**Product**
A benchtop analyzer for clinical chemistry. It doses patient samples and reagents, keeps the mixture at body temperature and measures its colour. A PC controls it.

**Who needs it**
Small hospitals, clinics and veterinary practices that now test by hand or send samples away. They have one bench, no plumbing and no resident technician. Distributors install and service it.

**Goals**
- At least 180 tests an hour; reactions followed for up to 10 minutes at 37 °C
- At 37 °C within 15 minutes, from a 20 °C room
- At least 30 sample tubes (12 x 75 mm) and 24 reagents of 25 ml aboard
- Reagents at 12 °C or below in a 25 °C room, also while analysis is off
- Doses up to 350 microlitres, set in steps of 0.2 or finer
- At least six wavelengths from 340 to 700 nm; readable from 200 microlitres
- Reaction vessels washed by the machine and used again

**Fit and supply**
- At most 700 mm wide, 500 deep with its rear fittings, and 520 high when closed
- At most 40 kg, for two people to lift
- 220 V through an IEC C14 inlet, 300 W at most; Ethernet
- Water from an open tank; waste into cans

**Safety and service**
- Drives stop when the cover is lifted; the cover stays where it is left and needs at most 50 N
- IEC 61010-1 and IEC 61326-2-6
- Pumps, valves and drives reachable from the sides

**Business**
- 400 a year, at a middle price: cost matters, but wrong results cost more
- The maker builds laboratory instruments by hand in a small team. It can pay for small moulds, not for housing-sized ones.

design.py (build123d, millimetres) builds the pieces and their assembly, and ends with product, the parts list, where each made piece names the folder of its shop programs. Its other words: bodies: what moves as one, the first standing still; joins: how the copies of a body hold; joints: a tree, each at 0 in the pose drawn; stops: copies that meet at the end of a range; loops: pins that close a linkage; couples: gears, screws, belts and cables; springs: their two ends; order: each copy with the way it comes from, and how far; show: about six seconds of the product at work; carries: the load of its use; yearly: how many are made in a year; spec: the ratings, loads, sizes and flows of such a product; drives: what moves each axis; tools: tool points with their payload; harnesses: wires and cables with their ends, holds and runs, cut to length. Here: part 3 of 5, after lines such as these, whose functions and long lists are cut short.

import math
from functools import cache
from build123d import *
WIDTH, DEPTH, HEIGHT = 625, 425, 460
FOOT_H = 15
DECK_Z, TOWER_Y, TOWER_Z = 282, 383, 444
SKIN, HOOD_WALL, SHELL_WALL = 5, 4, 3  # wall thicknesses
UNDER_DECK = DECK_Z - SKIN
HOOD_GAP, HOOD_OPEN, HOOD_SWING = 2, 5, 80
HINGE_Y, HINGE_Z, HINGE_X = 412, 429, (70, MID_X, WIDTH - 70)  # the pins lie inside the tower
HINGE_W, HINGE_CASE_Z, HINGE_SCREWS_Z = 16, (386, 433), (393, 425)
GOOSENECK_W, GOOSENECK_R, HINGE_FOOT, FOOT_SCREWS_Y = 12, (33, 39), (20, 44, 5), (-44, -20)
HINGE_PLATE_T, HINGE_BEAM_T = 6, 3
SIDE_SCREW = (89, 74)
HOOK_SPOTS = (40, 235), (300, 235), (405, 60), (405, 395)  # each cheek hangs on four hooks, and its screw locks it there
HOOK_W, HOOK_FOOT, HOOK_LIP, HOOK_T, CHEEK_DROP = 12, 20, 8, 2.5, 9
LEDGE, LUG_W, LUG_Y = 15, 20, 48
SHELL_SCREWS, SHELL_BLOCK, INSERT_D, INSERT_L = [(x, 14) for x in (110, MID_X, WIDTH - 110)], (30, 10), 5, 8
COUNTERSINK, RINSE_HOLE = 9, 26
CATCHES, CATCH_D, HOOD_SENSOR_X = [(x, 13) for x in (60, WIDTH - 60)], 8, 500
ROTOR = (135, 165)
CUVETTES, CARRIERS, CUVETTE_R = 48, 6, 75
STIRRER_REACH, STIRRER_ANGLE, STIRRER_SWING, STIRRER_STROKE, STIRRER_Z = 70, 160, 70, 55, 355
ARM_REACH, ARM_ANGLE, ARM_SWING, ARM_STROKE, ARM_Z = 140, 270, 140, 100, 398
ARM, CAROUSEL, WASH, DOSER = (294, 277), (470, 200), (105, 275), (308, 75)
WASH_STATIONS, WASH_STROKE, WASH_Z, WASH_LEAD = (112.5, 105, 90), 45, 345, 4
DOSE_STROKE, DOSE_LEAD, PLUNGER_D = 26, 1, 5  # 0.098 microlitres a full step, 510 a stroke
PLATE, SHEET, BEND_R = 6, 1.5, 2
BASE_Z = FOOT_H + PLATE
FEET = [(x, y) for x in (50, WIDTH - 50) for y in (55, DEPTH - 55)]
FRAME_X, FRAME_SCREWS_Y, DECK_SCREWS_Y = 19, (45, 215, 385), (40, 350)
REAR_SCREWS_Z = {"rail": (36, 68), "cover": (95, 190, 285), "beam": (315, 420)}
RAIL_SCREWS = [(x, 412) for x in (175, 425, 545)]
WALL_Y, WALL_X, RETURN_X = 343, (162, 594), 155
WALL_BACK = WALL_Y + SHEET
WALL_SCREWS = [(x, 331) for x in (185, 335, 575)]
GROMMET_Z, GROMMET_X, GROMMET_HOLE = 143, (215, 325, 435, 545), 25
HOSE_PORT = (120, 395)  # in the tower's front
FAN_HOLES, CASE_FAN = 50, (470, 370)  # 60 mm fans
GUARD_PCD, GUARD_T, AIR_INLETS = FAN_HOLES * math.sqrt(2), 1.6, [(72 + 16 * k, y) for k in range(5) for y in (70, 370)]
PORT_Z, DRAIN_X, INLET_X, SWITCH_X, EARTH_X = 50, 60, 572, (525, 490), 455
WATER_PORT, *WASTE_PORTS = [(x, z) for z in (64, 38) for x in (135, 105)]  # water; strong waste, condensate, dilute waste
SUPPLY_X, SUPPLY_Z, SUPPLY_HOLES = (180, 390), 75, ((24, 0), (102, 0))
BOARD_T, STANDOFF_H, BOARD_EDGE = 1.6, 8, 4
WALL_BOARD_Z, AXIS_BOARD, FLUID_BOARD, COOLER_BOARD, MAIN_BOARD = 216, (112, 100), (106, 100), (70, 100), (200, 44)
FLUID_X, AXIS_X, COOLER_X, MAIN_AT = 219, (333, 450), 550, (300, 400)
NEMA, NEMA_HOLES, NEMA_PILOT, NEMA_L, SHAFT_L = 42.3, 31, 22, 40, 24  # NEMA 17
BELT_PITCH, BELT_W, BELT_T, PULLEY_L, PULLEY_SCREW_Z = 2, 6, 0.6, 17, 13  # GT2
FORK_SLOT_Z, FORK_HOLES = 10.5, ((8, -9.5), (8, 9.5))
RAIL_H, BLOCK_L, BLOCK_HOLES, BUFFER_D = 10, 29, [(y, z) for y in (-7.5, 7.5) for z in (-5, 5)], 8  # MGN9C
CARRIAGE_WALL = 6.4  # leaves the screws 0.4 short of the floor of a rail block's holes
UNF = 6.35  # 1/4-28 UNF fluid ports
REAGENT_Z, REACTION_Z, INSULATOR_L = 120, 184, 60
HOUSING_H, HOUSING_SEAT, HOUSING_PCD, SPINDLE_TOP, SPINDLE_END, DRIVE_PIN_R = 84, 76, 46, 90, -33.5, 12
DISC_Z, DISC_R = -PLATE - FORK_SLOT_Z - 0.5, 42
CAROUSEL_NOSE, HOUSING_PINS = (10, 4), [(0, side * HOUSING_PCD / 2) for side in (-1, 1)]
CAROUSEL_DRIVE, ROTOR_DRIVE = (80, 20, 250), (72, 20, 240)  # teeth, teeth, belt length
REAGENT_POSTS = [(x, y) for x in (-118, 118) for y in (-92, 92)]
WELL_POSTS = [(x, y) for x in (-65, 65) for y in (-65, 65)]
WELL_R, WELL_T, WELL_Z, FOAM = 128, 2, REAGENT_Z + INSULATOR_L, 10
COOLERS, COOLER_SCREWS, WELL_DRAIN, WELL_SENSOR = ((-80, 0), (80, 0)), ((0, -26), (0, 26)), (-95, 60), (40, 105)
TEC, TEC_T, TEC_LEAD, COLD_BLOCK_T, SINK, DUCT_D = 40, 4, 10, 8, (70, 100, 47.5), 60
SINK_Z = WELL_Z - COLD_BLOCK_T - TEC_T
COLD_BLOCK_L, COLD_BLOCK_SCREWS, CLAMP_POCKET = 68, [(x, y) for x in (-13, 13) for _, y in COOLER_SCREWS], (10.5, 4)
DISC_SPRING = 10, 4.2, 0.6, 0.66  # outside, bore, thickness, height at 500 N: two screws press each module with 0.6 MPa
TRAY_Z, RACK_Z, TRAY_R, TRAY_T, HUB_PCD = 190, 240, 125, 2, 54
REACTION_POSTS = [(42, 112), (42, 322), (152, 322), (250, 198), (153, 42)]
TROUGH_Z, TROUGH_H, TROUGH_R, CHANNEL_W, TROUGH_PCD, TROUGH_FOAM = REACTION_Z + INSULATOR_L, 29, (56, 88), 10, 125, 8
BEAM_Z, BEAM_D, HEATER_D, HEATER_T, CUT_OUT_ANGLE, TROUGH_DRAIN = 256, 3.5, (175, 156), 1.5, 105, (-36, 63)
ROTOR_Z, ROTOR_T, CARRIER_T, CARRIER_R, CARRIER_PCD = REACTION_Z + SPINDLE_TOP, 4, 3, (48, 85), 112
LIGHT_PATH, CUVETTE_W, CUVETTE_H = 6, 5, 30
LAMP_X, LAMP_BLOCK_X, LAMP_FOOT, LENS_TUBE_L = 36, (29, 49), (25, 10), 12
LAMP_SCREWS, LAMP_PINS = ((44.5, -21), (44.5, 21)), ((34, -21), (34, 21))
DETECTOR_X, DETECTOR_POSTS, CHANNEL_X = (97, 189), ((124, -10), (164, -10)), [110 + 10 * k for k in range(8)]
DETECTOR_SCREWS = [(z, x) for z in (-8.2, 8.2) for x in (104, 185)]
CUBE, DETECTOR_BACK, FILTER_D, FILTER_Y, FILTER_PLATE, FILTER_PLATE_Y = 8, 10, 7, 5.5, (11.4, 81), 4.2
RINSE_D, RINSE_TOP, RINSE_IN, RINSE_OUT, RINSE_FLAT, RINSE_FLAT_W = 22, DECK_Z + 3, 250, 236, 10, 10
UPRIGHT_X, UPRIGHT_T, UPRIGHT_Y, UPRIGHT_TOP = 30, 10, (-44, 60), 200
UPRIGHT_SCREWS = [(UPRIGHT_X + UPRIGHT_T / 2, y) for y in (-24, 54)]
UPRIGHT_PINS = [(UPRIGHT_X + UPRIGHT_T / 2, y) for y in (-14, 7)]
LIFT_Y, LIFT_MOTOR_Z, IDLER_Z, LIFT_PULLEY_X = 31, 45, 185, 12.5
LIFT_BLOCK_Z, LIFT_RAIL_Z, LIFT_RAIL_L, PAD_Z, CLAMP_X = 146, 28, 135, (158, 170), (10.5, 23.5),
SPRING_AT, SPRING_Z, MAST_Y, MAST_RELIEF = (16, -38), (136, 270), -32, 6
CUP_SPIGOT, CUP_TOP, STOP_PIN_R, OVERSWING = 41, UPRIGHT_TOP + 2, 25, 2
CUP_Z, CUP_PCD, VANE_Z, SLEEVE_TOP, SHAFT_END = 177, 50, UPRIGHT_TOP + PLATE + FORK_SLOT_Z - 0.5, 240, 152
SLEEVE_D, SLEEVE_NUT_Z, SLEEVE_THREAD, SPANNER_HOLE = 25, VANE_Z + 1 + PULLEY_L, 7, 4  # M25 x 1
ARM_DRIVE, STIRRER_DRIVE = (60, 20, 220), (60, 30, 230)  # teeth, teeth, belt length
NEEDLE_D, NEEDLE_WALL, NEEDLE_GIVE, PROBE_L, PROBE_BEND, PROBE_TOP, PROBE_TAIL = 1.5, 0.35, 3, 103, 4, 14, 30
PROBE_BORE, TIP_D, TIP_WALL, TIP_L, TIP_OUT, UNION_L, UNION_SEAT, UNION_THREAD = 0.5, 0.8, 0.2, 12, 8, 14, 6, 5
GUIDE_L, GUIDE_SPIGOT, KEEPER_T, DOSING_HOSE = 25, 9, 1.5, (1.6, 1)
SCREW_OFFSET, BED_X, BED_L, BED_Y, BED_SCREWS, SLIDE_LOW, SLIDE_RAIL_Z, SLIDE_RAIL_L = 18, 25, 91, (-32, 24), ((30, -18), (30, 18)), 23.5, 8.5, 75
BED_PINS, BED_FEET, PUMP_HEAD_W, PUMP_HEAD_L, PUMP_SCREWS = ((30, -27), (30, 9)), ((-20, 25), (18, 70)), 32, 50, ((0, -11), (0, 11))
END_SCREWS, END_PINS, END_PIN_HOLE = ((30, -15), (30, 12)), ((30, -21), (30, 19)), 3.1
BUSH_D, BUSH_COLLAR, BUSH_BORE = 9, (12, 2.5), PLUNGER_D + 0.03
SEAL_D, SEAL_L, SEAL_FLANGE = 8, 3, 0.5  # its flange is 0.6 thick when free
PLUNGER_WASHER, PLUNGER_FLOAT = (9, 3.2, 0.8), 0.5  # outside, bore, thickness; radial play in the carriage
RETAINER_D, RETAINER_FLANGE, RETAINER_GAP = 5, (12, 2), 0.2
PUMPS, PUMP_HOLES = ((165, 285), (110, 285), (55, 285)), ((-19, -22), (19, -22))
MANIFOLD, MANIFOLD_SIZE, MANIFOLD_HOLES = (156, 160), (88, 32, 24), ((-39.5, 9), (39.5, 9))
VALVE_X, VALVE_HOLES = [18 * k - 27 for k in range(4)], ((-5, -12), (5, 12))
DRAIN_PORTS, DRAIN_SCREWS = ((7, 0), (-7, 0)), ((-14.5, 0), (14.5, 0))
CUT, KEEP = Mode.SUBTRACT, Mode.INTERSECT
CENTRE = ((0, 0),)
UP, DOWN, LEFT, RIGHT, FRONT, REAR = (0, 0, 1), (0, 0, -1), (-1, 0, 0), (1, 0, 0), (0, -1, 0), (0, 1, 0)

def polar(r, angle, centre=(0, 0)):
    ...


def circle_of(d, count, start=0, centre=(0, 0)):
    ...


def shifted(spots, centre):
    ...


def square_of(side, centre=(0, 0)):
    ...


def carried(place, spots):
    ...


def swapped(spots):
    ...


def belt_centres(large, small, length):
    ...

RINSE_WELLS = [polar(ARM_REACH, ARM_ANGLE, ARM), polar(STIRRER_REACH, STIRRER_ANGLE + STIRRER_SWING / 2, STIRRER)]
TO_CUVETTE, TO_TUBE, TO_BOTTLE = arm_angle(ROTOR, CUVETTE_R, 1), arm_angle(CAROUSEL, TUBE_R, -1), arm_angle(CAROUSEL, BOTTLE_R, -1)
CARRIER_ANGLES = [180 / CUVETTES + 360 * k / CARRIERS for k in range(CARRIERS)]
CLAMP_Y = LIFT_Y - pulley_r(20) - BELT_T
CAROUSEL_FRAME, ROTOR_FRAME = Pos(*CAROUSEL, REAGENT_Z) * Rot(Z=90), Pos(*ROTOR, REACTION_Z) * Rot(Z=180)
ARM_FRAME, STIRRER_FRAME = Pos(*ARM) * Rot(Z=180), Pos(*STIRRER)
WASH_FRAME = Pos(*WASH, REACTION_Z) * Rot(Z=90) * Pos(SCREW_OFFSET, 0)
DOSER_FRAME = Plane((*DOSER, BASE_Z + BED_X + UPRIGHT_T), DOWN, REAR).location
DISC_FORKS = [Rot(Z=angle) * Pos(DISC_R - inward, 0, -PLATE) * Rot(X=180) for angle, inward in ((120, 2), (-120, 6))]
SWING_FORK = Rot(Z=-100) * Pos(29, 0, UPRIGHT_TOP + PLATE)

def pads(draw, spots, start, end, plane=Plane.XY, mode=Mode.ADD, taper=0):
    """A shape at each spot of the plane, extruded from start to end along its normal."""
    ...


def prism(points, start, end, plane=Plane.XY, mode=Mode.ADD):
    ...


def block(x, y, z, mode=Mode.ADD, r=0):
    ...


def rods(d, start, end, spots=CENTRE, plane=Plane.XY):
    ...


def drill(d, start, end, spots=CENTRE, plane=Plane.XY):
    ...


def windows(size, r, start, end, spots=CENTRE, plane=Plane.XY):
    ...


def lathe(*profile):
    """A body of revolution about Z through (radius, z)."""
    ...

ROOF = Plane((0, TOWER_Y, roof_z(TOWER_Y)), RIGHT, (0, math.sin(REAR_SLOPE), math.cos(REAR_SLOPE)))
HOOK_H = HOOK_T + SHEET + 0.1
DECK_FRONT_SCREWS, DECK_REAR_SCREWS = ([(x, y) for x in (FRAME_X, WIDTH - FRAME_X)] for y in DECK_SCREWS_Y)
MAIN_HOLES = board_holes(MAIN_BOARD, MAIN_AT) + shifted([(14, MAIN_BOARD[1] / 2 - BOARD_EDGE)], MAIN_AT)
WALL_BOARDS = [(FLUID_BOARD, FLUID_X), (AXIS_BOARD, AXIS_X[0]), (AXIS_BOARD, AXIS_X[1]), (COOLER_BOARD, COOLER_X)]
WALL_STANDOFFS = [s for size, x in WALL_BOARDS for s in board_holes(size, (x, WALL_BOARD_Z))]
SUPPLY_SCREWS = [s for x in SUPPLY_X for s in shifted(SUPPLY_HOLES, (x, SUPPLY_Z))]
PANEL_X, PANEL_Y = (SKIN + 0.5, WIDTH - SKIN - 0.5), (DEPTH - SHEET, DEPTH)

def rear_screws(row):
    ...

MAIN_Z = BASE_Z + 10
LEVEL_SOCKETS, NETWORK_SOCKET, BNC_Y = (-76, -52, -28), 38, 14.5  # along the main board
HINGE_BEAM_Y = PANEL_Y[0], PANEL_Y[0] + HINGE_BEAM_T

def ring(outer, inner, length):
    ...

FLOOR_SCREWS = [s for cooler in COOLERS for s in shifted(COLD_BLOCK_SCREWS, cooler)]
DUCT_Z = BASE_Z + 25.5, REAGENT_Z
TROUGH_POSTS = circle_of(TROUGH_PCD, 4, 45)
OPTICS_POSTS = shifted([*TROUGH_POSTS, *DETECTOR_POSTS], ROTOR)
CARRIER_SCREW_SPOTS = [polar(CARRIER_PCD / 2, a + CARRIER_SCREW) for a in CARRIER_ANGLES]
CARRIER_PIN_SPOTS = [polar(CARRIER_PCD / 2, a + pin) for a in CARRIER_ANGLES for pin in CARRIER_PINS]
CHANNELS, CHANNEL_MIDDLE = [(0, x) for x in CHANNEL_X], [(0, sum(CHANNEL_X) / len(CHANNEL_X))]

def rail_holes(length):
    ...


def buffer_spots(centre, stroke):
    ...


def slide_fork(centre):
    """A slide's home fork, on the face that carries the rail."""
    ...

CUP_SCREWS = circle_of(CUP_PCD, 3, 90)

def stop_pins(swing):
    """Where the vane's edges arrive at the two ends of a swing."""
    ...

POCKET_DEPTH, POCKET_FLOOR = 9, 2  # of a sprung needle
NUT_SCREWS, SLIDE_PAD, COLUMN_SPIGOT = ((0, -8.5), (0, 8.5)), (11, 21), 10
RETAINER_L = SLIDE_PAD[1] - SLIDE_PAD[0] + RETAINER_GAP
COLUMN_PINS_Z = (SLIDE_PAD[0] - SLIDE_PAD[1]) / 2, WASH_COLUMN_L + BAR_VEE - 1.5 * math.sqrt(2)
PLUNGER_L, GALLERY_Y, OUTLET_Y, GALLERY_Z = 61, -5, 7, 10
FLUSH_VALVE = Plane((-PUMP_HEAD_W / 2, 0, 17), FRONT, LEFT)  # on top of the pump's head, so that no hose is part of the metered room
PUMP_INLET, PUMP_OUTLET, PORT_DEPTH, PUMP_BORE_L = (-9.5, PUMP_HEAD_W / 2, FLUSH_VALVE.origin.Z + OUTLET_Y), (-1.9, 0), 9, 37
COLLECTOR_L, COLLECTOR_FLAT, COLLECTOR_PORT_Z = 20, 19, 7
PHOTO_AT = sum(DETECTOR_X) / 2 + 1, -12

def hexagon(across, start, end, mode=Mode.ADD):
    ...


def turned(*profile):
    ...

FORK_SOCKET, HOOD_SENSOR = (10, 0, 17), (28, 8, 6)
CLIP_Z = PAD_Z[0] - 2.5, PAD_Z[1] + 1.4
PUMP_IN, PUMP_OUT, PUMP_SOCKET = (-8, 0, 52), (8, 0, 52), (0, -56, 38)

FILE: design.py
@cache
def diaphragm_pump():
    with BuildPart() as pump:
        block((-24, 24), (-30, 10), (0, 6), r=4)
        block((-16, 16), (-11, 11), (6, 40), r=3)
        rods(27, -62, -11, [(22, 0)], Plane.ZX)
        pads(lambda: Rectangle(8, 6), [PUMP_SOCKET[:2]], 30, PUMP_SOCKET[2])  # JST PH socket
        rods(4, 40, PUMP_IN[2], [PUMP_IN[:2], PUMP_OUT[:2]])
        drill(2.4, 30, PUMP_IN[2], [PUMP_IN[:2], PUMP_OUT[:2]])
        drill(20, 28, 32)
        drill(4.4, 0, 6, PUMP_HOLES)
    return pump.part


@cache
def y_piece():
    with BuildPart() as piece:
        rods(7, -8, 2)
        block((-3.5, 3.5), (-7, 7), (2, 8), r=2)
        rods(1.8, 8, 16, [(0, -4), (0, 4)])
        drill(4, -8, 0)
        drill(2, 0, 5)
        drill(2, -5, 5, [(5, 0)], Plane.ZX)
        drill(1, 5, 16, [(0, -4), (0, 4)])
    return piece.part


VALVE_H = 42


@cache
def valve():
    with BuildPart() as unit:
        block((-8.5, 8.5), (-16, 16), (0, 6), r=2)
        block((-8, 8), (-8.5, 8.5), (6, VALVE_H), r=1.5)
        drill(3.2, 0, 6, VALVE_HOLES)
        drill(1.6, 0, 3, [(0, GALLERY_Y), (0, OUTLET_Y)])
        drill(2, GALLERY_Y - 1, OUTLET_Y + 1, [(3, 0)], Plane.ZX)
    return unit.part


BARB_L = 12


@cache
def hose_barb(r):
    with BuildPart() as barb:
        rods(UNF, -5, 0)
        hexagon(8, 0, 4)
        lathe((0, 4), (r, 4), (r, 8), (1.25 * r, 8), (r - 0.1, BARB_L), (0, BARB_L))
        drill(2 * r - 0.8, -5, BARB_L)
    return barb.part


@cache
def ferrule_nut():  # its ferrule seals on the flat floor of the port
    with BuildPart() as nut:
        rods(5, -PORT_DEPTH, -5.5)
        rods(UNF, -5.5, 2)
        hexagon(8, 2, BARB_L)
        drill(DOSING_HOSE[1], -PORT_DEPTH, BARB_L)
    return nut.part


def plunger_seal():  # drawn as fitted, without the spring between its lips
    r, outer, flange = PLUNGER_D / 2, SEAL_D / 2, BUSH_COLLAR[0] / 2 - 0.4
    return turned((r + 0.05, 0), (flange, 0), (flange, SEAL_FLANGE), (outer, SEAL_FLANGE), (outer, SEAL_L), (r + 0.1, SEAL_L), (r, SEAL_L - 0.3), (r, SEAL_L - 1))


@cache
def probe_nut():
    with BuildPart() as nut:
        hexagon(5, -3.5, -0.5)
        rods(4, -0.5, UNION_THREAD - 1)
        drill(NEEDLE_D, -3.5, UNION_THREAD)
    return nut.part


@cache
def probe_union():  # its lower flat is the crash sensor's target
    with BuildPart() as union:
        hexagon(7, 0, UNION_L)
        drill(4, 0, UNION_THREAD)
        drill(NEEDLE_D, 0, UNION_SEAT)
        drill(PROBE_BORE, 0, UNION_L)
    return union.part


@cache
def bulkhead_union():
    with BuildPart() as union:
        hexagon(14, 0, 5)
        rods(10, -10, 0)
        rods(4.5, -20, 17)
        drill(2.8, -20, 17)
    return union.part


SUPPLY_L = 159


@cache
def power_supply():
    with BuildPart() as unit:
        block((0, SUPPLY_L), (-48.5, 48.5), (0, 30))
        block((SUPPLY_L - 14, SUPPLY_L), (-48.5, 48.5), (16, 30), CUT)  # terminal strip
        pads(lambda: SlotOverall(70, 4, 90), [(15 + 10 * k, 0) for k in range(12)], 29, 30, mode=CUT)
        drill(3, 0, 3.5, SUPPLY_HOLES)
    return unit.part


INLET_PINS = {"L": (-7, -5, -38), "N": (7, -5, -38), "PE": (0, 8, -38)}


@cache
def mains_inlet():
    with BuildPart() as inlet:
        block((-22, 22), (-17, 17), (0, 3), r=4)
        block((-13.7, 13.7), (-15.7, 15.7), (-30, 0), r=2.5)
        prism([(-12, -3), (12, -3), (12, 8), (7, 13), (-7, 13), (-12, 8)], -13, 3, mode=CUT)
        pads(lambda: Rectangle(2, 4), [(-7, 3), (7, 3), (0, 7)], -13, 0)
        windows((22, 7), 1, 2, 3, [(0, -10)])
        pads(lambda: Rectangle(4.8, 0.8), [p[:2] for p in INLET_PINS.values()], -38, -30)
        drill(3.2, 0, 3, [(-18, 0), (18, 0)])
    return inlet.part


@cache
def rocker_switch():
    with BuildPart() as switch:
        block((-9.5, 9.5), (-6.35, 6.35), (-11, 0))
        block((-10.5, 10.5), (-7.5, 7.5), (0, 2))
        prism([(-8.3, 2), (8.3, 2), (8.3, 5), (-8.3, 3)], -5, 5, Plane.XZ)
        pads(lambda: Rectangle(0.8, 4.8), [(-3.5, 0), (3.5, 0)], -17.1, -11)
        for side in (-1, 1):
            prism([(side * 9.5, -SHEET - 0.05), (side * 10.1, -SHEET - 0.05), (side * 9.5, -7)], -2.5, 2.5, Plane.XZ)
    return switch.part


@cache
def bnc_socket():
    with BuildPart() as socket:
        block((-7, 7), (-7, 7), (0, 15))
        rods(9.6, 7, 21, [(8, 0)], Plane.ZX)
        rods(2, -5.6, 5.6, [(17, 8)], Plane.YZ)
        drill(8.3, 12, 21, [(8, 0)], Plane.ZX)
        rods(4.6, 12, 18, [(8, 0)], Plane.ZX)
    return socket.part


@cache
def halogen_lamp():
    with BuildPart() as lamp:
        pads(lambda: SlotOverall(26, 12), CENTRE, 0, 4)
        lathe((0, -19), (4, -19, 3), (4, -4), (4.45, -4), (4.45, 10), (0, 10))
        drill(3.2, 0, 4, [(-9, 0), (9, 0)])
    return lamp.part


PIN_PLANE, SPOKE, HUB_R = Plane((0, HINGE_Y, HINGE_Z), REAR, RIGHT), (-1.5, 4), 4  # of the hood's hinges


@cache
def hinge_case():
    """A concealed hinge's fixed leaf, flush in the tower's front. The bar across its mouth stops the gooseneck's spoke."""
    back, inner = DEPTH - SHEET, GOOSENECK_W / 2 + 0.1
    stop = carried(Rot(Z=-HOOD_SWING), [(SPOKE[0], -20), (SPOKE[0], -35)])
    floor, wall = -GOOSENECK_R[1] - 1, SPOKE[1] + 0.5
    with BuildPart() as case:
        pads(lambda: RectangleRounded(HINGE_CASE_Z[1] - HINGE_CASE_Z[0], HINGE_W, 2), [(sum(HINGE_CASE_Z) / 2, 0)], TOWER_Y, back, Plane.ZX)
        prism([*stop, (stop[1][0], floor), (wall, floor), (wall, 10), (stop[0][0], 10)], -inner, inner, PIN_PLANE, CUT)
        rods(4, -inner, inner, CENTRE, PIN_PLANE)
        drill(4, HINGE_Y + wall, back, [(z, 0) for z in HINGE_SCREWS_Z], Plane.ZX)
    return case.part


@cache
def hinge_gooseneck():
    """Its moving leaf, with the hood shut: the bow swings round the tower's edge."""
    seat, half = ROOF.offset(-HOOD_WALL - HINGE_PLATE_T), GOOSENECK_W / 2
    with BuildPart() as leaf:
        rods(2 * GOOSENECK_R[1], -half, half, CENTRE, PIN_PLANE)
        drill(2 * GOOSENECK_R[0], -half, half, CENTRE, PIN_PLANE)
        split(bisect_by=Plane.ZX.offset(HINGE_Y + SPOKE[1]), keep=Keep.BOTTOM)
        split(bisect_by=seat, keep=Keep.BOTTOM)
        prism([(SPOKE[0], 0), (SPOKE[1], 0), (SPOKE[1], -GOOSENECK_R[0] - 1), (SPOKE[0], -GOOSENECK_R[0] - 1)], -half, half, PIN_PLANE)
        rods(2 * HUB_R, -half, half, CENTRE, PIN_PLANE)
        drill(4, -half, half, CENTRE, PIN_PLANE)
        pads(lambda: RectangleRounded(*HINGE_FOOT[:2], 3), [(0, -6 - HINGE_FOOT[1] / 2)], 0, -HINGE_FOOT[2], seat)
        drill(4.4, 0, -HINGE_FOOT[2], [(0, y) for y in FOOT_SCREWS_Y], seat)
    return leaf.part


def grommet(t):
    r = GROMMET_HOLE / 2
    return turned((r - 3, -2), (r + 3, -2), (r + 3, 0), (r, 0), (r, t), (r + 1.2, t), (r - 0.5, t + 2), (r - 3, t + 2))


def rinse_bush():  # the well stretches it by 3 %
    r, hole = RINSE_D / 2 - 0.3, RINSE_HOLE / 2
    return turned((r + 1.5, -2), (hole + 3, -2), (hole + 3, 0), (hole, 0), (hole, SKIN), (r, SKIN), (r, 2))


@cache
def tie_mount():
    with BuildPart() as mount:
        pads(lambda: RectangleRounded(19, 19, 2), CENTRE, 0, 1.5)
        block((-4, 4), (-3, 3), (1.5, 5))
        block((-2.5, 2.5), (-3, 3), (1.5, 3.5), CUT)
    return mount.part


# ---------------------------------------------------------------- where each copy goes, in the order of assembly
# Set screws, sleeve nuts, and screws into metal on pieces that move, get removable threadlocker; thumb screws don't.

PLACES, BODIES, FITTED_IN = {}, {"frame": []}, {}
JOINS, JOINTS, STOPS, LOOPS, COUPLES, DRIVES, SPRINGS = [], [], [], [], [], [], []
HERE = Location()
STANCE = Rot(Z=90)  # the sizes run in X along the front; the analyzer stands with its front toward +X


def toward(point, way, x=None):
    """A place whose Z points along way."""
    return Plane(origin=point, x_dir=x, z_dir=way).location


def at_each(spots, level, way=UP):
    """Places on a face that looks along way; the spots give its other two coordinates."""
    axis = [abs(c) for c in way].index(1)
    return [toward((*s[:axis], level, *s[axis:]), way, REAR if axis == 0 else RIGHT) for s in spots]


class Unit:
    """A sub-assembly in its own frame: the places of its copies, and the steps that fit them."""

    def __init__(self, name, frame=HERE, body="frame"):
        self.name, self.frame, self.body, self.steps = name, frame, body, []

    def point(self, *p):
        return [round(c, 3) + 0 for c in (STANCE * self.frame * Pos(*p)).position]

    def way(self, v):
        return [round(c, 5) + 0 for c in (STANCE * self.frame * Pos(*v)).position - (STANCE * self.frame).position]

    def copies(self, piece, places=HERE, body=None):
        row, names = PLACES.setdefault(piece, []), []
        for place in places if isinstance(places, list) else [places]:
            row.append(STANCE * self.frame * place)
            names.append(f"{piece}-{len(row)}")
        BODIES.setdefault(body or self.body, []).extend(names)
        return names

    def step(self, names, way, travel, **words):
        self.steps.append({"put": names, **({"from": self.way(way), "travel": travel} if way else {}), **words})
        FITTED_IN.update(dict.fromkeys(names, (self.steps, self.steps[-1])))
        return names

    def put(self, piece, places=HERE, way=UP, travel=30, body=None, join=None, **words):
        names = self.step(self.copies(piece, places, body), way, travel, **words)
        JOINS.extend([name, *join] for name in names if join)
        return names if isinstance(places, list) else names[0]

    def pair(self, fixed, moving, place, body, way=UP, travel=30, moving_place=None):
        return self.step(self.copies(fixed, place) + self.copies(moving, moving_place or place, body), way, travel)

    def fit(self, unit, way=UP, travel=60, **words):
        self.steps.append({"group": unit.name, "steps": unit.steps})
        self.step(["@" + unit.name], way, travel, **words)

    def hang(self, unit, *moves):
        """Fits a unit by several straight moves, given from its place outward."""
        self.fit(unit, None, path=[self.way(move) for move in moves])

    def joint(self, name, kind, moves, at=(0, 0, 0), axis=UP, on="frame", **words):
        JOINTS.append({"name": name, "type": kind, "on": on, "moves": moves, "at": self.point(*at), "axis": self.way(axis), **words})

    def earthing_screws(self, spots, level, way=UP, travel=30, screw="Earthing screw M4x8"):
        """Screws with captive toothed washers, which lock them and bond the sheet to earth."""
        return self.put(screw, at_each(spots, level, way), way, travel)

    def fork(self, place, way, travel=25):
        name = self.put("Optical fork", place, way, travel)
        self.put("Screw M3x8", [place * Pos(*s, 3) for s in FORK_HOLES], Plane(place).z_dir, 12)
        return name

    def pulley(self, teeth, bore, place, body, way):
        name = self.put(f"Pulley {teeth}", place, way, 25, body)
        piece, top = {5: ("Set screw M3x6", 8), 12: ("Set screw M4x8", 13), 25: ("Set screw M4x8", 17)}[bore]
        self.put(piece, place * toward((top, 0, PULLEY_SCREW_Z), RIGHT), Plane(place).x_dir, 10, body)
        return name


def drive(joint, motor, rated, peak, speed):
    DRIVES.append({"joint": joint, "by": motor, "rated": rated, "peak": peak, "speed": speed})
    MOTORS[joint] = motor[0]


MOTORS, FORKS, HOSE_ENDS = {}, {}, {}


def build_spindle(unit, name, plate, shaft, teeth, rated):
    far, rotor, flip = belt_centres(*teeth), f"{name} motor", Rot(X=180)
    cartridge = Unit(f"{name} bearings", unit.frame)
    housing = cartridge.put("Spindle housing")
    bearings = [cartridge.pair("Spindle bearing outer ring", "Spindle bearing inner ring", Pos(Z=HOUSING_SEAT - 8), name, DOWN, 85)]
    cartridge.put("Bearing tube", Pos(Z=8), DOWN, 75)
    cartridge.put("Inner tube", Pos(Z=8), DOWN, 75, name)
    bearings.append(cartridge.pair("Spindle bearing outer ring", "Spindle bearing inner ring", HERE, name, DOWN))
    cartridge.put("Lip seal", Pos(Z=HOUSING_H - 4.5), join=(housing, "press"))  # its rubber rim is drawn as squeezed
    unit.put("Dowel", at_each(HOUSING_PINS, -5), UP, 12, join=(plate, "press"))
    unit.fit(cartridge)
    unit.put("Screw M4x12", at_each(circle_of(HOUSING_PCD, 4, 45), PLATE))
    spindle = unit.put(shaft, HERE, UP, 125, name)
    JOINS.extend([inner, spindle, "press"] for _, inner in bearings)
    unit.put("Dowel", Pos(DRIVE_PIN_R, 0, SPINDLE_TOP - 5), UP, 12, name, (spindle, "press"))
    motor = unit.pair("Stepper", "Stepper rotor", Pos(far, 0, 0) * flip * Rot(Z=90 * (name == "rotor")), rotor, moving_place=Pos(far, 0, 0) * flip)
    unit.put("Screw M3x10", at_each(square_of(NEMA_HOLES, (far, 0)), -PLATE, DOWN), DOWN)
    unit.put("Spindle spacer", Pos(Z=DISC_Z + 1), DOWN, 40, name)
    unit.put(f"{name.title()} code disc", Pos(Z=DISC_Z), DOWN, 30, name)
    FORKS[name] = [unit.fork(place, Plane(place).x_dir, 12) for place in DISC_FORKS]
    large = unit.pulley(teeth[0], 12, Pos(Z=DISC_Z) * flip, name, DOWN)
    unit.put("End washer", Pos(Z=DISC_Z - PULLEY_L) * flip, DOWN, 10, name)
    unit.put("Screw M5x12", Pos(Z=DISC_Z - PULLEY_L - 1.2) * flip, DOWN, 20, name)
    small = unit.pulley(teeth[1], 5, Pos(far, 0, DISC_Z - 9), rotor, DOWN)
    loop = unit.put(f"{name.title()} belt", Pos(Z=DISC_Z - 7.5), None, in_place="wound")  # an endless belt, slipped over its pulleys
    unit.joint(name, "hinge", name)
    unit.joint(rotor, "hinge", rotor, (far, 0, 0))
    COUPLES.append({"follows": rotor, "drive": name, "between": [small, large], "belt": loop})
    drive(name, motor, rated, round(0.4 * teeth[0] / teeth[1], 2), 180)


def build_rail(unit, face, piece, start, length, centre, stroke, body, joint):
    """Rail, block and buffers on a face; the block stands at the top of its stroke."""
    way = Plane(face).z_dir
    _, runner = unit.pair(f"{piece} rail", f"{piece} block", face * Pos(0, start), body, way, moving_place=face * Pos(0, centre))
    for _, v in shifted(rail_holes(length), (0, start)):  # the block is slid off each hole that it covers
        clear = BLOCK_L / 2 + 4
        shift = Plane(face).y_dir * (v - centre + math.copysign(clear, start + length / 2 - v))
        unit.put("Screw M3x10", face * Pos(0, v, 3), way, 15, **({"aside": {runner: unit.way(shift)}} if abs(v - centre) < clear else {}))
    buffers = unit.put("Buffer", [face * Pos(-u, v) for u, v in buffer_spots(centre, stroke)], way, 20)
    STOPS.extend({"joint": joint, "at": end, "between": [runner, buffer]} for end, buffer in zip((0, -stroke), buffers))
    return runner


def build_arm_unit(name, frame, swing, stroke, teeth, head_z, ratings, after):
    unit, back = Unit(f"{name} unit", frame), UPRIGHT_X - RAIL_H
    sleeve, head, carriage, idler, lift_rotor, swing_rotor = (f"{name} {n}" for n in ("sleeve", "head", "carriage", "idler", "lift motor", "swing motor"))
    upright = unit.put("Upright")
    unit.put("Dowel", at_each(UPRIGHT_PINS, BASE_Z - 5), DOWN, 12, join=(upright, "press"))
    unit.put("Dowel", at_each(UPRIGHT_PINS, UPRIGHT_TOP - 5), UP, 12, join=(upright, "press"))
    build_rail(unit, toward((UPRIGHT_X, 0, 0), LEFT, FRONT), "Lift", LIFT_RAIL_Z, LIFT_RAIL_L, LIFT_BLOCK_Z, stroke, carriage, f"{name} lift")
    shaft = (UPRIGHT_X + UPRIGHT_T, LIFT_Y, LIFT_MOTOR_Z)
    lift_motor = unit.pair("Stepper", "Stepper rotor", toward(shaft, LEFT, UP), lift_rotor, RIGHT, moving_place=toward(shaft, LEFT, REAR))
    unit.put("Screw M3x14", at_each(square_of(NEMA_HOLES, shaft[1:]), UPRIGHT_X, LEFT), LEFT)
    wheel = unit.pulley(20, 5, toward((LIFT_PULLEY_X, LIFT_Y, LIFT_MOTOR_Z), RIGHT, REAR), lift_rotor, LEFT)
    _, roller = unit.pair("Idler stud", "Idler wheel", toward((LIFT_PULLEY_X, LIFT_Y, IDLER_Z), RIGHT), idler, LEFT)
    unit.put("Home flag", toward((back - 1, 0, LIFT_BLOCK_Z), RIGHT, REAR), LEFT, 20, carriage)
    lift = Unit(f"{name} lift carriage", frame, carriage)
    lift.put("Lift carriage")
    for z, way in ((PAD_Z[0], DOWN), (PAD_Z[1], UP)):
        lift.pair("Lift bearing outer ring", "Lift bearing inner ring", toward((0, 0, z), way), head, way, 15)
    unit.fit(lift, LEFT, 30)
    unit.put("Screw M3x10", at_each(shifted(BLOCK_HOLES, (0, LIFT_BLOCK_Z)), back - 1 - CARRIAGE_WALL, LEFT), LEFT, 30, carriage)
    loop = unit.put("Lift belt", toward((LIFT_PULLEY_X + 1.5, LIFT_Y, LIFT_MOTOR_Z), RIGHT, UP), None, in_place="wound")  # endless, slipped on
    clamp = unit.put("Belt clamp", toward((0, CLAMP_Y + BELT_T, sum(PAD_Z) / 2), REAR, UP), LEFT, 30, carriage)
    unit.put("Screw M3x6", at_each([(x, sum(PAD_Z) / 2) for x in CLAMP_X], CLAMP_Y + BELT_T + 2, REAR), REAR, 30, carriage)
    FORKS[f"{name} lift"] = [unit.fork(toward((UPRIGHT_X, *tuple(slide_fork(LIFT_BLOCK_Z).position)[:2]), LEFT, FRONT), FRONT)]

    top, far = Unit(f"{name} swing drive", frame), belt_centres(*teeth)
    top.put("Bearing cup", Pos(Z=CUP_Z))
    bearings = [top.pair("Sleeve bearing outer ring", "Sleeve bearing inner ring", Pos(Z=CUP_Z + 3), sleeve)]
    top.put("Cup spacer", Pos(Z=CUP_Z + 10))
    top.put("Sleeve tube", Pos(Z=CUP_Z + 10), UP, 30, sleeve)
    bearings.append(top.pair("Sleeve bearing outer ring", "Sleeve bearing inner ring", Pos(Z=CUP_TOP - 7), sleeve))
    plate = top.put("Top plate")
    top.put("Screw M3x10", at_each(CUP_SCREWS, UPRIGHT_TOP + PLATE))
    tube = top.put("Spline sleeve", Pos(Z=CUP_Z) * Rot(Z=180), DOWN, 65, sleeve)
    JOINS.extend([inner, tube, "press"] for _, inner in bearings)
    swing_motor = top.pair("Stepper", "Stepper rotor", Pos(far, 0, UPRIGHT_TOP) * Rot(Z=-90 if name == "arm" else 0), swing_rotor, DOWN, moving_place=Pos(far, 0, UPRIGHT_TOP))
    top.put("Screw M3x10", at_each(square_of(NEMA_HOLES, (far, 0)), UPRIGHT_TOP + PLATE))
    top.put("Sleeve spacer", Pos(Z=CUP_TOP), UP, 40, sleeve)
    vane = top.put("Swing vane", Pos(Z=VANE_Z) * Rot(Z=180), UP, 25, sleeve)
    pins, end = top.put("Long dowel", at_each(stop_pins(swing), UPRIGHT_TOP), join=(plate, "press")), swing / 2 + OVERSWING
    STOPS.extend({"joint": f"{name} swing", "at": at, "between": [vane, pin]} for at, pin in zip((-end, end), pins))
    FORKS[f"{name} swing"] = [top.fork(SWING_FORK, Plane(SWING_FORK).x_dir)]
    large = top.put(f"Pulley {teeth[0]}", Pos(Z=VANE_Z + 1) * Rot(Z=180), UP, 25, sleeve)
    small = top.pulley(teeth[1], 5, Pos(far, 0, VANE_Z + 10) * Rot(X=180), swing_rotor, UP)
    swing_loop = top.put(f"{name.title()} belt", Pos(Z=VANE_Z + 2.5), None, in_place="wound")  # endless, slipped on
    unit.fit(top)
    unit.put("Screw M5x16", at_each(UPRIGHT_SCREWS, UPRIGHT_TOP + PLATE))
    unit.put("Spring anchor", toward((SPRING_AT[0], -14, SPRING_Z[0]), FRONT), FRONT, 15, carriage)
    unit.put("Spring anchor", toward((UPRIGHT_X, SPRING_AT[1], SPRING_Z[1]), LEFT), LEFT, 15)
    spring = unit.put("Balance spring", Pos(*SPRING_AT, SPRING_Z[0] + ANCHOR_R), FRONT, 20)
    SPRINGS.append({"copy": spring, "from": ["frame", unit.point(*SPRING_AT, SPRING_Z[1] - ANCHOR_R)], "to": [carriage, unit.point(*SPRING_AT, SPRING_Z[0] + ANCHOR_R)]})
    unit.step(unit.copies(f"{name.title()} spline nut", Pos(Z=SLEEVE_TOP) * Rot(Z=180), sleeve) + unit.copies(f"{name.title()} column", HERE, head), UP, 100)
    unit.put("Sleeve nut", Pos(Z=SLEEVE_NUT_Z), UP, head_z - SLEEVE_NUT_Z + 10, sleeve)
    unit.put("Set screw M4x8", toward((-17, 0, VANE_Z + 1 + PULLEY_SCREW_Z), LEFT), LEFT, 10, sleeve)
    unit.put("E-clip", [Pos(Z=z) for z in CLIP_Z], LEFT, 25, head)
    for z, way in ((SHAFT_END + 0.5, DOWN), (head_z - 2.5, UP)):
        unit.put(f"{name.title()} cable bush", Pos(Z=z), way, 12, head, (f"{name.title()} column-1", "press"))  # drawn as squeezed

    unit.joint(f"{name} swing", "hinge", sleeve, (0, 0, UPRIGHT_TOP), range=[-end, end])
    unit.joint(f"{name} lift", "slide", carriage, (back, 0, LIFT_BLOCK_Z), range=[-stroke, 0], **after)
    unit.joint(f"{name} spline", "slide", head, (0, 0, SLEEVE_TOP), on=sleeve)
    LOOPS.append({"between": [head, carriage], "at": unit.point(0, 0, sum(PAD_Z) / 2), "axis": UP})
    unit.joint(swing_rotor, "hinge", swing_rotor, (far, 0, UPRIGHT_TOP))
    unit.joint(lift_rotor, "hinge", lift_rotor, shaft, RIGHT)
    unit.joint(idler, "hinge", idler, (LIFT_PULLEY_X, LIFT_Y, IDLER_Z), RIGHT)
    COUPLES.extend([{"follows": swing_rotor, "drive": f"{name} swing", "between": [small, large], "belt": swing_loop},
                    {"follows": lift_rotor, "drive": f"{name} lift", "ratio": -360 / (20 * BELT_PITCH), "between": [wheel, clamp], "belt": loop},
                    {"follows": idler, "drive": lift_rotor, "between": [roller, wheel], "belt": loop}])
    drive(f"{name} swing", swing_motor, ratings[0], round(0.4 * teeth[0] / teeth[1], 2), 180)
    drive(f"{name} lift", lift_motor, ratings[1], 60, ratings[2])
    return unit


ANCHOR_R = 2
BALANCE_SPRING = 10.4, 0.8, SPRING_Z[1] - SPRING_Z[0] - 2 * ANCHOR_R  # outside, wire, fitted length
NEEDLE_SPRING = 6, 0.35, POCKET_DEPTH - 3


@cache
def make_balance_spring():
    outer, wire, length = BALANCE_SPRING
    return ring(outer, outer - 2 * wire, length)


@cache
def make_needle_spring():
    outer, wire, length = NEEDLE_SPRING
    return ring(outer, outer - 2 * wire, length)


def build_slide(name, frame, body, stroke, carriage):
    unit, centre, back = Unit(f"{name} slide", frame), SLIDE_LOW + stroke, BED_X - RAIL_H
    bed = unit.put("Slide bed")
    unit.put("Dowel", at_each(BED_PINS, -5), DOWN, 12, join=(bed, "press"))
    build_rail(unit, toward((BED_X, 0, 0), LEFT, FRONT), "Slide", SLIDE_RAIL_Z, SLIDE_RAIL_L, centre, stroke, body, name)
    unit.put("Home flag", toward((back - 1, 0, centre), RIGHT, REAR), LEFT, 20, body)
    unit.put(carriage, Pos(Z=centre), LEFT, 20, body)
    unit.put("Button screw M3x10", at_each(shifted(BLOCK_HOLES, (0, centre)), back - 1 - CARRIAGE_WALL, LEFT), LEFT, 45, body)
    FORKS[name] = [unit.fork(toward((BED_X, *tuple(slide_fork(centre).position)[:2]), LEFT, FRONT), FRONT)]
    unit.put(f"{name.split()[0].title()} nut", Pos(Z=centre + SLIDE_PAD[0]), DOWN, 35, body)
    unit.put("Screw M3x10", at_each(NUT_SCREWS, centre + SLIDE_PAD[0] - 3, DOWN), DOWN, 30, body)
    unit.joint(name, "slide", body, (back, 0, centre), range=[-stroke, 0])
    unit.frame, unit.body = frame * Pos(-SCREW_OFFSET, 0, centre + SLIDE_PAD[1]), body  # on to the seat of what it carries
    return unit


def drive_slide(unit, name, lead, turn, rated, peak, speed):
    kind = name.split()[0]
    unit.put("Screw M4x16", at_each(BED_SCREWS, -PLATE, DOWN), DOWN)
    motor = unit.pair(f"{kind.title()} stepper", f"{kind.title()} lead screw", Pos(Z=-PLATE) * Rot(Z=turn), f"{kind} motor", DOWN, 100)
    unit.put("Screw M3x10", at_each(square_of(NEMA_HOLES), 0), UP, 12)
    unit.joint(f"{kind} motor", "hinge", f"{kind} motor")
    COUPLES.append({"follows": f"{kind} motor", "drive": name, "ratio": -360 / lead, "between": [motor[1], f"{kind.title()} nut-1"], "unit": True})
    drive(name, motor, rated, peak, speed)


def barb(unit, use, point, way):
    """A hose fitting, whose hexagon seals on a flat face."""
    HOSE_ENDS[use] = unit.put("Fine barb" if use.startswith("fill") else "Hose barb", toward(point, way), way, 12)


def sprung_needle(unit, name, floor, pocket, cap, holder, spring):
    unit.joint(f"{name} give", "slide", name, floor, on=unit.body, range=[0, NEEDLE_GIVE])
    STOPS.extend([{"joint": f"{name} give", "at": 0, "between": [holder, pocket]}, {"joint": f"{name} give", "at": NEEDLE_GIVE, "between": [holder, cap]}])
    SPRINGS.append({"copy": spring, "from": [unit.body, unit.point(*floor[:2], floor[2] + POCKET_DEPTH)], "to": [name, unit.point(*floor[:2], floor[2] + 3)]})


# Base, pumps and manifold
machine = Unit("analyzer")
machine.put("Base")
machine.put("Foot", at_each(FEET, FOOT_H), DOWN)
for spot in shifted(COOLERS, CAROUSEL):
    machine.put("Fan guard", Pos(*spot, FOOT_H - GUARD_T), DOWN)
    machine.put("Button screw M4x8", at_each(circle_of(GUARD_PCD, 4, 0, spot), FOOT_H - GUARD_T, DOWN), DOWN)
    machine.put("Fan", Pos(*spot, BASE_Z))  # draws through the fins and blows down
    machine.put("Screw M4x30", at_each(square_of(FAN_HOLES, spot), BASE_Z + 25), UP, 35)
for spot, piece in zip(PUMPS, ("Diaphragm pump", "Suction pump", "Suction pump")):
    machine.put(piece, Pos(*spot, BASE_Z))
    machine.put("Screw M4x12", at_each(shifted(PUMP_HOLES, spot), BASE_Z + 6))
machine.put("Y piece", Pos(*PUMPS[2], BASE_Z) * Pos(*PUMP_IN), join=("Suction pump-2", "press"))  # both are stretched over the pumps' barbs
machine.put("Hose adapter", Pos(*PUMPS[1], BASE_Z) * Pos(*PUMP_IN), join=("Suction pump-1", "press"))

valves = Unit("valve block", Pos(*MANIFOLD, BASE_Z))
valves.put("Manifold")
for x, use in zip(VALVE_X, ("fill 1", "fill 2", "stirrer rinse", "probe rinse")):
    valves.put("Valve", Pos(x, 0, MANIFOLD_SIZE[2]))
    valves.put("Screw M3x12", at_each(shifted(VALVE_HOLES, (x, 0)), MANIFOLD_SIZE[2] + 6))
    barb(valves, f"{use} valve", (x, MANIFOLD_SIZE[1] / 2, GALLERY_Z), REAR)
barb(valves, "manifold", (-MANIFOLD_SIZE[0] / 2, GALLERY_Y, GALLERY_Z), LEFT)
barb(valves, "flush", (MANIFOLD_SIZE[0] / 2, GALLERY_Y, GALLERY_Z), RIGHT)
machine.fit(valves)
machine.put("Screw M4x30", at_each(shifted(MANIFOLD_HOLES, MANIFOLD), BASE_Z + MANIFOLD_SIZE[2]), UP, 35)

# Dosing pump
doser, head_z = Unit("dosing pump", DOSER_FRAME), BED_L + PLATE
doser.put("Pump motor plate", Pos(Z=-PLATE))
slide = build_slide("dosing plunger", DOSER_FRAME, "plunger", DOSE_STROKE, "Plunger carriage")
slide.put("Plunger washer", HERE, UP, 20)
slide.put("Plunger", Pos(Z=PLUNGER_WASHER[2]), UP, 20)
for piece in ("Plunger spring", "Plunger retainer"):
    slide.put(piece, Pos(Z=-RETAINER_L), DOWN)
slide.put("Screw M3x20", toward((0, 0, -RETAINER_L - RETAINER_FLANGE[1]), DOWN), DOWN)
doser.fit(slide)
doser.put("Dowel", at_each(END_PINS, BED_L - 5), UP, 12, join=("Slide bed-1", "press"))
drive_slide(doser, "dosing plunger", DOSE_LEAD, 180, 80, 200, 10)
cylinder = Unit("pump cylinder", DOSER_FRAME * Pos(-SCREW_OFFSET, 0, head_z))
cylinder.put("Pump head")
cylinder.put("Plunger seal", Pos(Z=BUSH_COLLAR[1]), DOWN)
cylinder.put("Plunger bush", HERE, DOWN)
cylinder.put("Pump end plate", Pos(SCREW_OFFSET, 0, -PLATE), DOWN)
cylinder.put("Screw M4x16", at_each(PUMP_SCREWS, -PLATE, DOWN), DOWN)
cylinder.put("Valve", FLUSH_VALVE.location, LEFT)
cylinder.put("Screw M3x12", [FLUSH_VALVE.location * Pos(*s, 6) for s in VALVE_HOLES], LEFT, 50)
HOSE_ENDS["dosing outlet"] = cylinder.put("Ferrule nut", Pos(*PUMP_OUTLET, PUMP_HEAD_L))
barb(cylinder, "dosing inlet", PUMP_INLET, REAR)
doser.fit(cylinder)
doser.put("Screw M4x16", at_each(END_SCREWS, head_z))
machine.fit(doser)
machine.put("Screw M4x16", at_each(carried(DOSER_FRAME * Plane.YZ.location, BED_FEET), BASE_Z + UPRIGHT_T))

# Probe and stirrer units
machine.fit(build_arm_unit("arm", ARM_FRAME, ARM_SWING, ARM_STROKE, ARM_DRIVE, ARM_Z, (0.7, 30, 200), {"after": {"arm swing": round(TO_BOTTLE - ARM_ANGLE, 2)}}))
machine.fit(build_arm_unit("stirrer", STIRRER_FRAME, STIRRER_SWING, STIRRER_STROKE, STIRRER_DRIVE, STIRRER_Z, (0.4, 20, 120), {}))
machine.put("Screw M5x16", at_each(carried(ARM_FRAME, UPRIGHT_SCREWS) + carried(STIRRER_FRAME, UPRIGHT_SCREWS), FOOT_H, DOWN), DOWN)
machine.put("Short post", at_each(shifted(REAGENT_POSTS, CAROUSEL), BASE_Z))
machine.put("Long post", at_each(REACTION_POSTS, BASE_Z))
machine.put("Screw M5x16", at_each(shifted(REAGENT_POSTS, CAROUSEL) + REACTION_POSTS, FOOT_H, DOWN), DOWN)

# Reagent unit
reagent = Unit("reagent unit")
reagent.put("Reagent plate")
reagent.put("Insulating post", at_each(shifted(WELL_POSTS, CAROUSEL), REAGENT_Z))
reagent.put("Screw M4x16", at_each(shifted(WELL_POSTS, CAROUSEL), REAGENT_Z - PLATE, DOWN), DOWN)
reagent.frame = CAROUSEL_FRAME
build_spindle(reagent, "carousel", "Reagent plate-1", "Carousel spindle", CAROUSEL_DRIVE, 1.2)
reagent.frame = Pos(*CAROUSEL)
reagent.put("Duct", at_each(COOLERS, DUCT_Z[0]), DOWN, join=("Reagent plate-1", "glue"))
well = Unit("cold well", Pos(*CAROUSEL))
well.put("Cold well", Pos(Z=WELL_Z))
well.put("Well collar", Pos(Z=WELL_Z), UP, 105, join=("Cold well-1", "glue"))
well.put("Drain nipple", Pos(*WELL_DRAIN, WELL_Z), DOWN, join=("Cold well-1", "glue"))

well.put("Thermistor", Pos(*WELL_SENSOR, WELL_Z - 4), DOWN, join=("Cold well-1", "glue"))
well.put("Well jacket", Pos(Z=WELL_Z), DOWN, 105, join=("Cold well-1", "glue"))
well.put("Well mat", Pos(Z=WELL_Z - FOAM), DOWN, join=("Cold well-1", "glue"))
for k, spot in enumerate(COOLERS, 1):  # bedded in heat-conducting silicone, which also seals the modules against dew
    cooler, seat, stack = Unit(f"cooler {k}", well.frame * Pos(*spot)), WELL_Z - CLAMP_POCKET[1], 2 * DISC_SPRING[3]
    cooler.put("Heat sink", Pos(Z=SINK_Z))
    module = cooler.put("Peltier module", Pos(Z=SINK_Z))
    cooler.put("Cold block", Pos(Z=WELL_Z - COLD_BLOCK_T), join=(module, "glue"))
    for way in (DOWN, UP):
        cooler.put("Disc spring", at_each(COOLER_SCREWS, seat + stack / 2, way))
    cooler.put("Button screw M4x16", at_each(COOLER_SCREWS, seat + stack))
    well.fit(cooler, DOWN, 30)
well.put("Sealing screw M4x10", at_each(FLOOR_SCREWS, WELL_Z + WELL_T), UP, 120)
for k, (x, _) in enumerate(COOLERS, 1):
    for piece, inward in (("Thermistor", 0), ("Sink cut-out", 24)):
        well.put(piece, toward((x - math.copysign(inward, x), SINK[1] / 2, SINK_Z - 4), REAR, RIGHT), REAR, 10, join=(f"Heat sink-{k}", "glue"))
reagent.fit(well, UP, 100)
JOINS.append(["Well collar-1", "Spindle housing-1", "glue"])  # a silicone bead
reagent.put("Sealing screw M4x12", at_each(WELL_POSTS, WELL_Z + WELL_T), UP, 110)
machine.fit(reagent, UP, 30)
machine.put("Screw M5x16", at_each(shifted(REAGENT_POSTS, CAROUSEL), REAGENT_Z), UP, 20)

# Reaction unit
reaction = Unit("reaction unit")
reaction.put("Reaction plate")


def lens_tube(unit, x, z, way, seat):
    optics = Unit(f"{unit.name} optics", unit.frame * toward((x, 0, z), way))
    tube = optics.put("Lens tube")
    optics.put("Lens", Pos(Z=2.5) * Rot(X=180), DOWN, 10, join=(tube, "glue"))
    optics.put("Lens", Pos(Z=LENS_TUBE_L - 2.5), UP, 10, join=(tube, "glue"))
    unit.fit(optics, way, 15)
    JOINS.append([tube, seat, "glue"])


lamp = Unit("lamp", Pos(*ROTOR))
lens_tube(lamp, LAMP_BLOCK_X[1] - 6, BEAM_Z, RIGHT, lamp.put("Lamp block", Pos(Z=REACTION_Z)))
lamp.put("Halogen lamp", toward((LAMP_X, 12.5, BEAM_Z), REAR, UP), REAR)
lamp.put("Screw M3x10", at_each([(LAMP_X, BEAM_Z + z) for z in (-9, 9)], 16.5, REAR), REAR)
reaction.put("Dowel", at_each(shifted(LAMP_PINS, ROTOR), REACTION_Z - 5), UP, 12, join=("Reaction plate-1", "press"))
reaction.frame = ROTOR_FRAME
build_spindle(reaction, "rotor", "Reaction plate-1", "Spindle", ROTOR_DRIVE, 1)
reaction.frame = WASH_FRAME
slide = build_slide("wash lift", WASH_FRAME, "wash head", WASH_STROKE, "Slide carriage")
column = slide.put("Wash column", HERE, UP, 20)
pins = slide.put("Long dowel", at_each([(0, z) for z in COLUMN_PINS_Z], -10, REAR), REAR, join=(column, "press"))
JOINS.append([pins[0], "Slide carriage-1", "press"])
reaction.fit(slide)
drive_slide(reaction, "wash lift", WASH_LEAD, -90, 30, 120, 60)
reaction.frame = HERE
reaction.put("Locating post", at_each(OPTICS_POSTS, REACTION_Z))
reaction.put("Screw M4x16", at_each(OPTICS_POSTS, REACTION_Z - PLATE, DOWN), DOWN)
for spot, use, turn in zip(RINSE_WELLS, ("probe", "stirrer"), (-90, 180)):
    rinse = Unit(f"{use} rinse well", Pos(*spot) * Rot(Z=turn))
    rinse.put("Rinse well", Pos(Z=REACTION_Z))
    barb(rinse, f"{use} rinse", (RINSE_FLAT, 0, RINSE_IN), RIGHT)
    barb(rinse, f"{use} drain", (RINSE_FLAT, 0, RINSE_OUT), RIGHT)
    reaction.fit(rinse)
reaction.put("Screw M5x16", at_each(RINSE_WELLS, REACTION_Z - PLATE, DOWN), DOWN)
reaction.frame = Pos(*ROTOR)
trough = Unit("trough", Pos(*ROTOR, TROUGH_Z))
trough.put("Trough")
trough.put("Foil heater", Pos(Z=-HEATER_T), DOWN, join=("Trough-1", "glue"))
trough.put("Thermal cut-out", Pos(*polar(TROUGH_PCD / 2, CUT_OUT_ANGLE)), DOWN)
trough.put("Drain nipple", Pos(*TROUGH_DRAIN), DOWN, join=("Trough-1", "glue"))
trough.put("Thermistor", Pos(*polar(TROUGH_PCD / 2, 70), -4), DOWN, join=("Trough-1", "glue"))
trough.put("Trough jacket", Pos(Z=-HEATER_T), UP, 40, join=("Trough-1", "glue"))
trough.put("Trough mat", Pos(Z=-HEATER_T - TROUGH_FOAM), DOWN, join=("Trough jacket-1", "glue"))
reaction.fit(trough)
reaction.put("Screw M4x30", at_each(TROUGH_POSTS, TROUGH_Z + 20), UP, 45)
reaction.fit(lamp, UP, 100)
reaction.put("Screw M4x16", at_each(LAMP_SCREWS, REACTION_Z + LAMP_FOOT[1]), UP, 100)
detector = Unit("detector", Pos(*ROTOR, BEAM_Z))
lens_tube(detector, DETECTOR_X[0] + 4, 0, LEFT, detector.put("Detector block"))
detector.put("Beam splitter", at_each(swapped(CHANNELS), -CUBE / 2, REAR), REAR, join=("Detector block-1", "glue"))
cells = detector.put("Filter plate", HERE, REAR)
detector.put("Filter", at_each(swapped(CHANNELS), FILTER_Y, REAR), REAR, join=(cells, "glue"))  # each channel's cube and filter have their own coating
detector.put("Photometer board", toward((PHOTO_AT[0], DETECTOR_BACK, PHOTO_AT[1]), REAR, LEFT), REAR)
detector.put("Screw M3x6", at_each(swapped(DETECTOR_SCREWS), DETECTOR_BACK + BOARD_T, REAR), REAR)
reaction.fit(detector, UP, 40)
reaction.put("Screw M4x35", at_each(DETECTOR_POSTS, 2 * BEAM_Z - TROUGH_Z), UP, 40)
machine.fit(reaction, UP, 30)
machine.put("Screw M5x16", at_each(REACTION_POSTS, REACTION_Z), UP, 20)

# Frame and electrics
for side, x, inward in (("Left", lambda u: u, RIGHT), ("Right", lambda u: WIDTH - u, LEFT)):
    frame = Unit(f"{side.lower()} frame")
    held = frame.put(f"{side} frame"), "press"
    frame.put("Clinch nut", at_each([SIDE_SCREW], x(SKIN + SHEET), inward), inward, 8, join=held)
    frame.put("Clinch nut", at_each([(x(FRAME_X), DECK_SCREWS_Y[1])], UNDER_DECK - SHEET, DOWN), DOWN, 8, join=held)
    frame.put("Clinch nut", at_each([(x(FRAME_X), z) for row in REAR_SCREWS_Z.values() for z in row], DEPTH - 2 * SHEET, FRONT), FRONT, 8, join=held)
    machine.fit(frame, -Vector(inward), 40)
    machine.earthing_screws([(x(FRAME_X), y) for y in FRAME_SCREWS_Y], BASE_Z + SHEET, UP, 60)
wall = Unit("splash wall")
wall.put("Splash wall")
wall.put("Clinch standoff", at_each(WALL_STANDOFFS, WALL_Y, REAR), FRONT, 12, join=("Splash wall-1", "press"))
wall.put("Grommet", at_each([(x, GROMMET_Z) for x in GROMMET_X], WALL_Y, REAR), FRONT, 12)
wall.put("Supply 24 V", toward((SUPPLY_X[0], WALL_BACK, SUPPLY_Z), REAR, RIGHT), REAR)
wall.put("Supply 12 V", toward((SUPPLY_X[1], WALL_BACK, SUPPLY_Z), REAR, RIGHT), REAR)
wall.earthing_screws(SUPPLY_SCREWS, WALL_Y, FRONT, screw="Earthing screw M3x5")  # a supply takes 3 mm of screw
for piece, (_, x) in zip(("Fluid board", "Axis board", "Axis board", "Cooler board"), WALL_BOARDS):
    wall.put(piece, toward((x, WALL_Y + STANDOFF_H, WALL_BOARD_Z), REAR, LEFT), REAR)
wall.put("Screw M3x6", at_each(WALL_STANDOFFS, WALL_Y + STANDOFF_H + BOARD_T, REAR), REAR)
machine.fit(wall, UP, 20)
WALL_DONE = machine.earthing_screws(WALL_SCREWS, BASE_Z + SHEET, UP, 12)[0]
machine.put("Hex standoff", at_each(MAIN_HOLES, BASE_Z), UP, 12)
controller = Unit("controller", Pos(*MAIN_AT, MAIN_Z))
controller.put("Main board")
controller.put("BNC socket", at_each([(x, BNC_Y) for x in LEVEL_SOCKETS], BOARD_T), join=("Main board-1", "solder"))
machine.fit(controller)
machine.put("Screw M3x6", at_each(MAIN_HOLES, MAIN_Z + BOARD_T), UP, 12)
rail = Unit("port rail")
rail.put("Port rail")
rail.put("Earth stud", toward((EARTH_X, DEPTH, PORT_Z), FRONT), REAR, join=("Port rail-1", "press"))  # self-clinching; its flush head isn't drawn
for piece, off in (("Toothed washer", 0), ("Earth nut", 0.5), ("Toothed washer", 4.5), ("Earth nut", 5)):  # the ring terminal lies between the nuts
    rail.put(piece, toward((EARTH_X, PANEL_Y[0] - off, PORT_Z), FRONT), FRONT)
rail.put("Mains inlet", toward((INLET_X, DEPTH, PORT_Z), REAR, LEFT), REAR, 45)
rail.put("Screw M3x10", at_each([(INLET_X + x, PORT_Z) for x in (-18, 18)], DEPTH + 3, REAR), REAR)
rail.put("Nut M3", at_each([(INLET_X + x, PORT_Z) for x in (-18, 18)], PANEL_Y[0], FRONT), FRONT, 40)
rail.put("Rocker switch", [toward((x, DEPTH, PORT_Z), REAR, LEFT) for x in SWITCH_X], REAR, join=("Port rail-1", "snap"))
rail.put("Bulkhead union", at_each([WATER_PORT], DEPTH, REAR), REAR)
rail.put("Waste union", at_each(WASTE_PORTS, DEPTH, REAR), REAR)  # the cold well and each suction pump have an outlet of their own
rail.put("Union nut", at_each([WATER_PORT, *WASTE_PORTS], PANEL_Y[0], FRONT), FRONT)
drains = Unit("drains", toward((DRAIN_X, PANEL_Y[0], PORT_Z), FRONT, RIGHT))
drains.put("Drain collector")
for k, spot in enumerate(DRAIN_PORTS, 1):
    barb(drains, f"drain {k}", (*spot, COLLECTOR_L), UP)
HOSE_ENDS["drain 3"] = drains.put("Non-return barb", toward((0, COLLECTOR_FLAT, COLLECTOR_PORT_Z), REAR), REAR, 12)  # a blocked outlet can't flood the trough
rail.fit(drains, FRONT)
rail.put("Button screw M4x10", at_each(shifted(DRAIN_SCREWS, (DRAIN_X, PORT_Z)), DEPTH, REAR), REAR)
machine.fit(rail, REAR)
machine.earthing_screws(RAIL_SCREWS, BASE_Z + SHEET, UP, 70)
machine.earthing_screws(rear_screws("rail"), DEPTH, REAR)
beam = Unit("hinge beam")
beam.put("Hinge beam")
beam.put("Fan", toward((CASE_FAN[0], PANEL_Y[0], CASE_FAN[1]), FRONT, RIGHT), FRONT)
beam.put("Screw M4x35", at_each(square_of(FAN_HOLES, CASE_FAN), HINGE_BEAM_Y[1], REAR), REAR, 40)
beam.put("Toothed washer", at_each(square_of(FAN_HOLES, CASE_FAN), PANEL_Y[0] - 25, FRONT), FRONT)
beam.put("Nut M4", at_each(square_of(FAN_HOLES, CASE_FAN), PANEL_Y[0] - 25.5, FRONT), FRONT)
machine.fit(beam, REAR)
INSIDE_DONE = machine.earthing_screws(rear_screws("beam"), HINGE_BEAM_Y[1], REAR)[0]

# Deck, front panel and cheeks. With the hood open and its screw out, a cheek lifts off and bares drives, pumps and valves.
housing = Unit("deck")
housing.put("Deck")
housing.put("Deck collar", at_each([ARM, WASH], DECK_Z), join=("Deck-1", "glue"))
housing.put("Rinse well bush", at_each(RINSE_WELLS, UNDER_DECK), DOWN, join=("Deck-1", "glue"))  # bonded in flush with the deck
housing.put("Hose grommet", toward((HOSE_PORT[0], TOWER_Y, HOSE_PORT[1]), REAR), FRONT)
housing.put("Catch magnet", at_each(CATCHES, UNDER_DECK), join=("Deck-1", "glue"))
housing.put("Hood pad", at_each(CATCHES, DECK_Z), join=("Deck-1", "glue"))
housing.put("Hood sensor", Pos(HOOD_SENSOR_X, SKIN + LEDGE + 5, UNDER_DECK - HOOD_SENSOR[2]), DOWN, join=("Deck-1", "glue"))
machine.fit(housing, UP, 440)
skin = Unit("shell")
skin.put("Shell")
skin.put("Deck ledge", HERE, REAR, join=("Shell-1", "glue"))
skin.put("Insert", at_each(DECK_FRONT_SCREWS, UNDER_DECK - SHEET), UP, 10, join=("Deck ledge-1", "press"))
for spot in SHELL_SCREWS:
    boss = skin.put("Shell block", Pos(*spot, BASE_Z), REAR, join=("Shell-1", "glue"))
    skin.put("Insert", toward((*spot, BASE_Z), DOWN), DOWN, 10, join=(boss, "press"))
machine.fit(skin, FRONT)
machine.put("Button screw M4x12", at_each(SHELL_SCREWS, FOOT_H, DOWN), DOWN)
machine.put("Deck screw", at_each(DECK_FRONT_SCREWS, DECK_Z))  # they draw deck, side frames and front panel together
machine.put("Button screw M4x10", at_each(DECK_REAR_SCREWS, DECK_Z))
for side, x, outward in (("Left", lambda u: u, LEFT), ("Right", lambda u: WIDTH - u, RIGHT)):
    cheek = Unit(f"{side.lower()} cheek")
    held = cheek.put(f"{side} cheek"), "glue"
    cheek.put("Cheek hook", [toward((x(SKIN + HOOK_H), *spot), outward, DOWN) for spot in HOOK_SPOTS], -Vector(outward), 15, join=held)
    machine.hang(cheek, (0, 0, CHEEK_DROP), Vector(outward) * 30)
    machine.put("Button screw M4x10", toward((x(0), *SIDE_SCREW), outward), outward)

# Cuvette rotor
carrier_z = ROTOR_Z + ROTOR_T
machine.frame, machine.body = Pos(*ROTOR), "rotor"
machine.put("Rotor disc", Pos(Z=ROTOR_Z))  # the spindle's dowel drives it; its screw only clamps
machine.put("Carrier pin", at_each(CARRIER_PIN_SPOTS, ROTOR_Z), join=("Rotor disc-1", "press"))
machine.put("Rotor washer", Pos(Z=carrier_z))
machine.put("Button screw M6x12", Pos(Z=carrier_z + 1.6))
for k, angle in enumerate(CARRIER_ANGLES):
    strip, count = Unit(f"cuvette strip {k + 1}", Pos(*ROTOR, carrier_z), "rotor"), CUVETTES // CARRIERS
    held = strip.put("Carrier", Rot(Z=angle)), "glue"
    strip.put("Cuvette", [Rot(Z=360 * (k * count + n - count // 2 + 1) / CUVETTES) * Pos(CUVETTE_R, 0, CARRIER_T + 1 - CUVETTE_H) for n in range(count)], UP, 35, join=held)
    machine.fit(strip, UP, 35)
machine.put("Carrier thumbscrew", at_each(CARRIER_SCREW_SPOTS, carrier_z + CARRIER_T))

# Carousel
tray = Unit("carousel", Pos(*CAROUSEL) * Rot(Z=90), "carousel")
tray.put("Carousel hub", Pos(Z=TRAY_Z))
tray.put("Carousel floor", Pos(Z=TRAY_Z - TRAY_T), DOWN)
tray.put("Button screw M4x10", at_each(circle_of(HUB_PCD, 3), TRAY_Z - TRAY_T, DOWN), DOWN)
tray.put("Carousel rack", Pos(Z=RACK_Z))
tray.put("Button screw M4x10", at_each(circle_of(HUB_PCD, 3), RACK_Z + TRAY_T))
machine.frame, machine.body = tray.frame, "carousel"
machine.fit(tray, UP, 105)
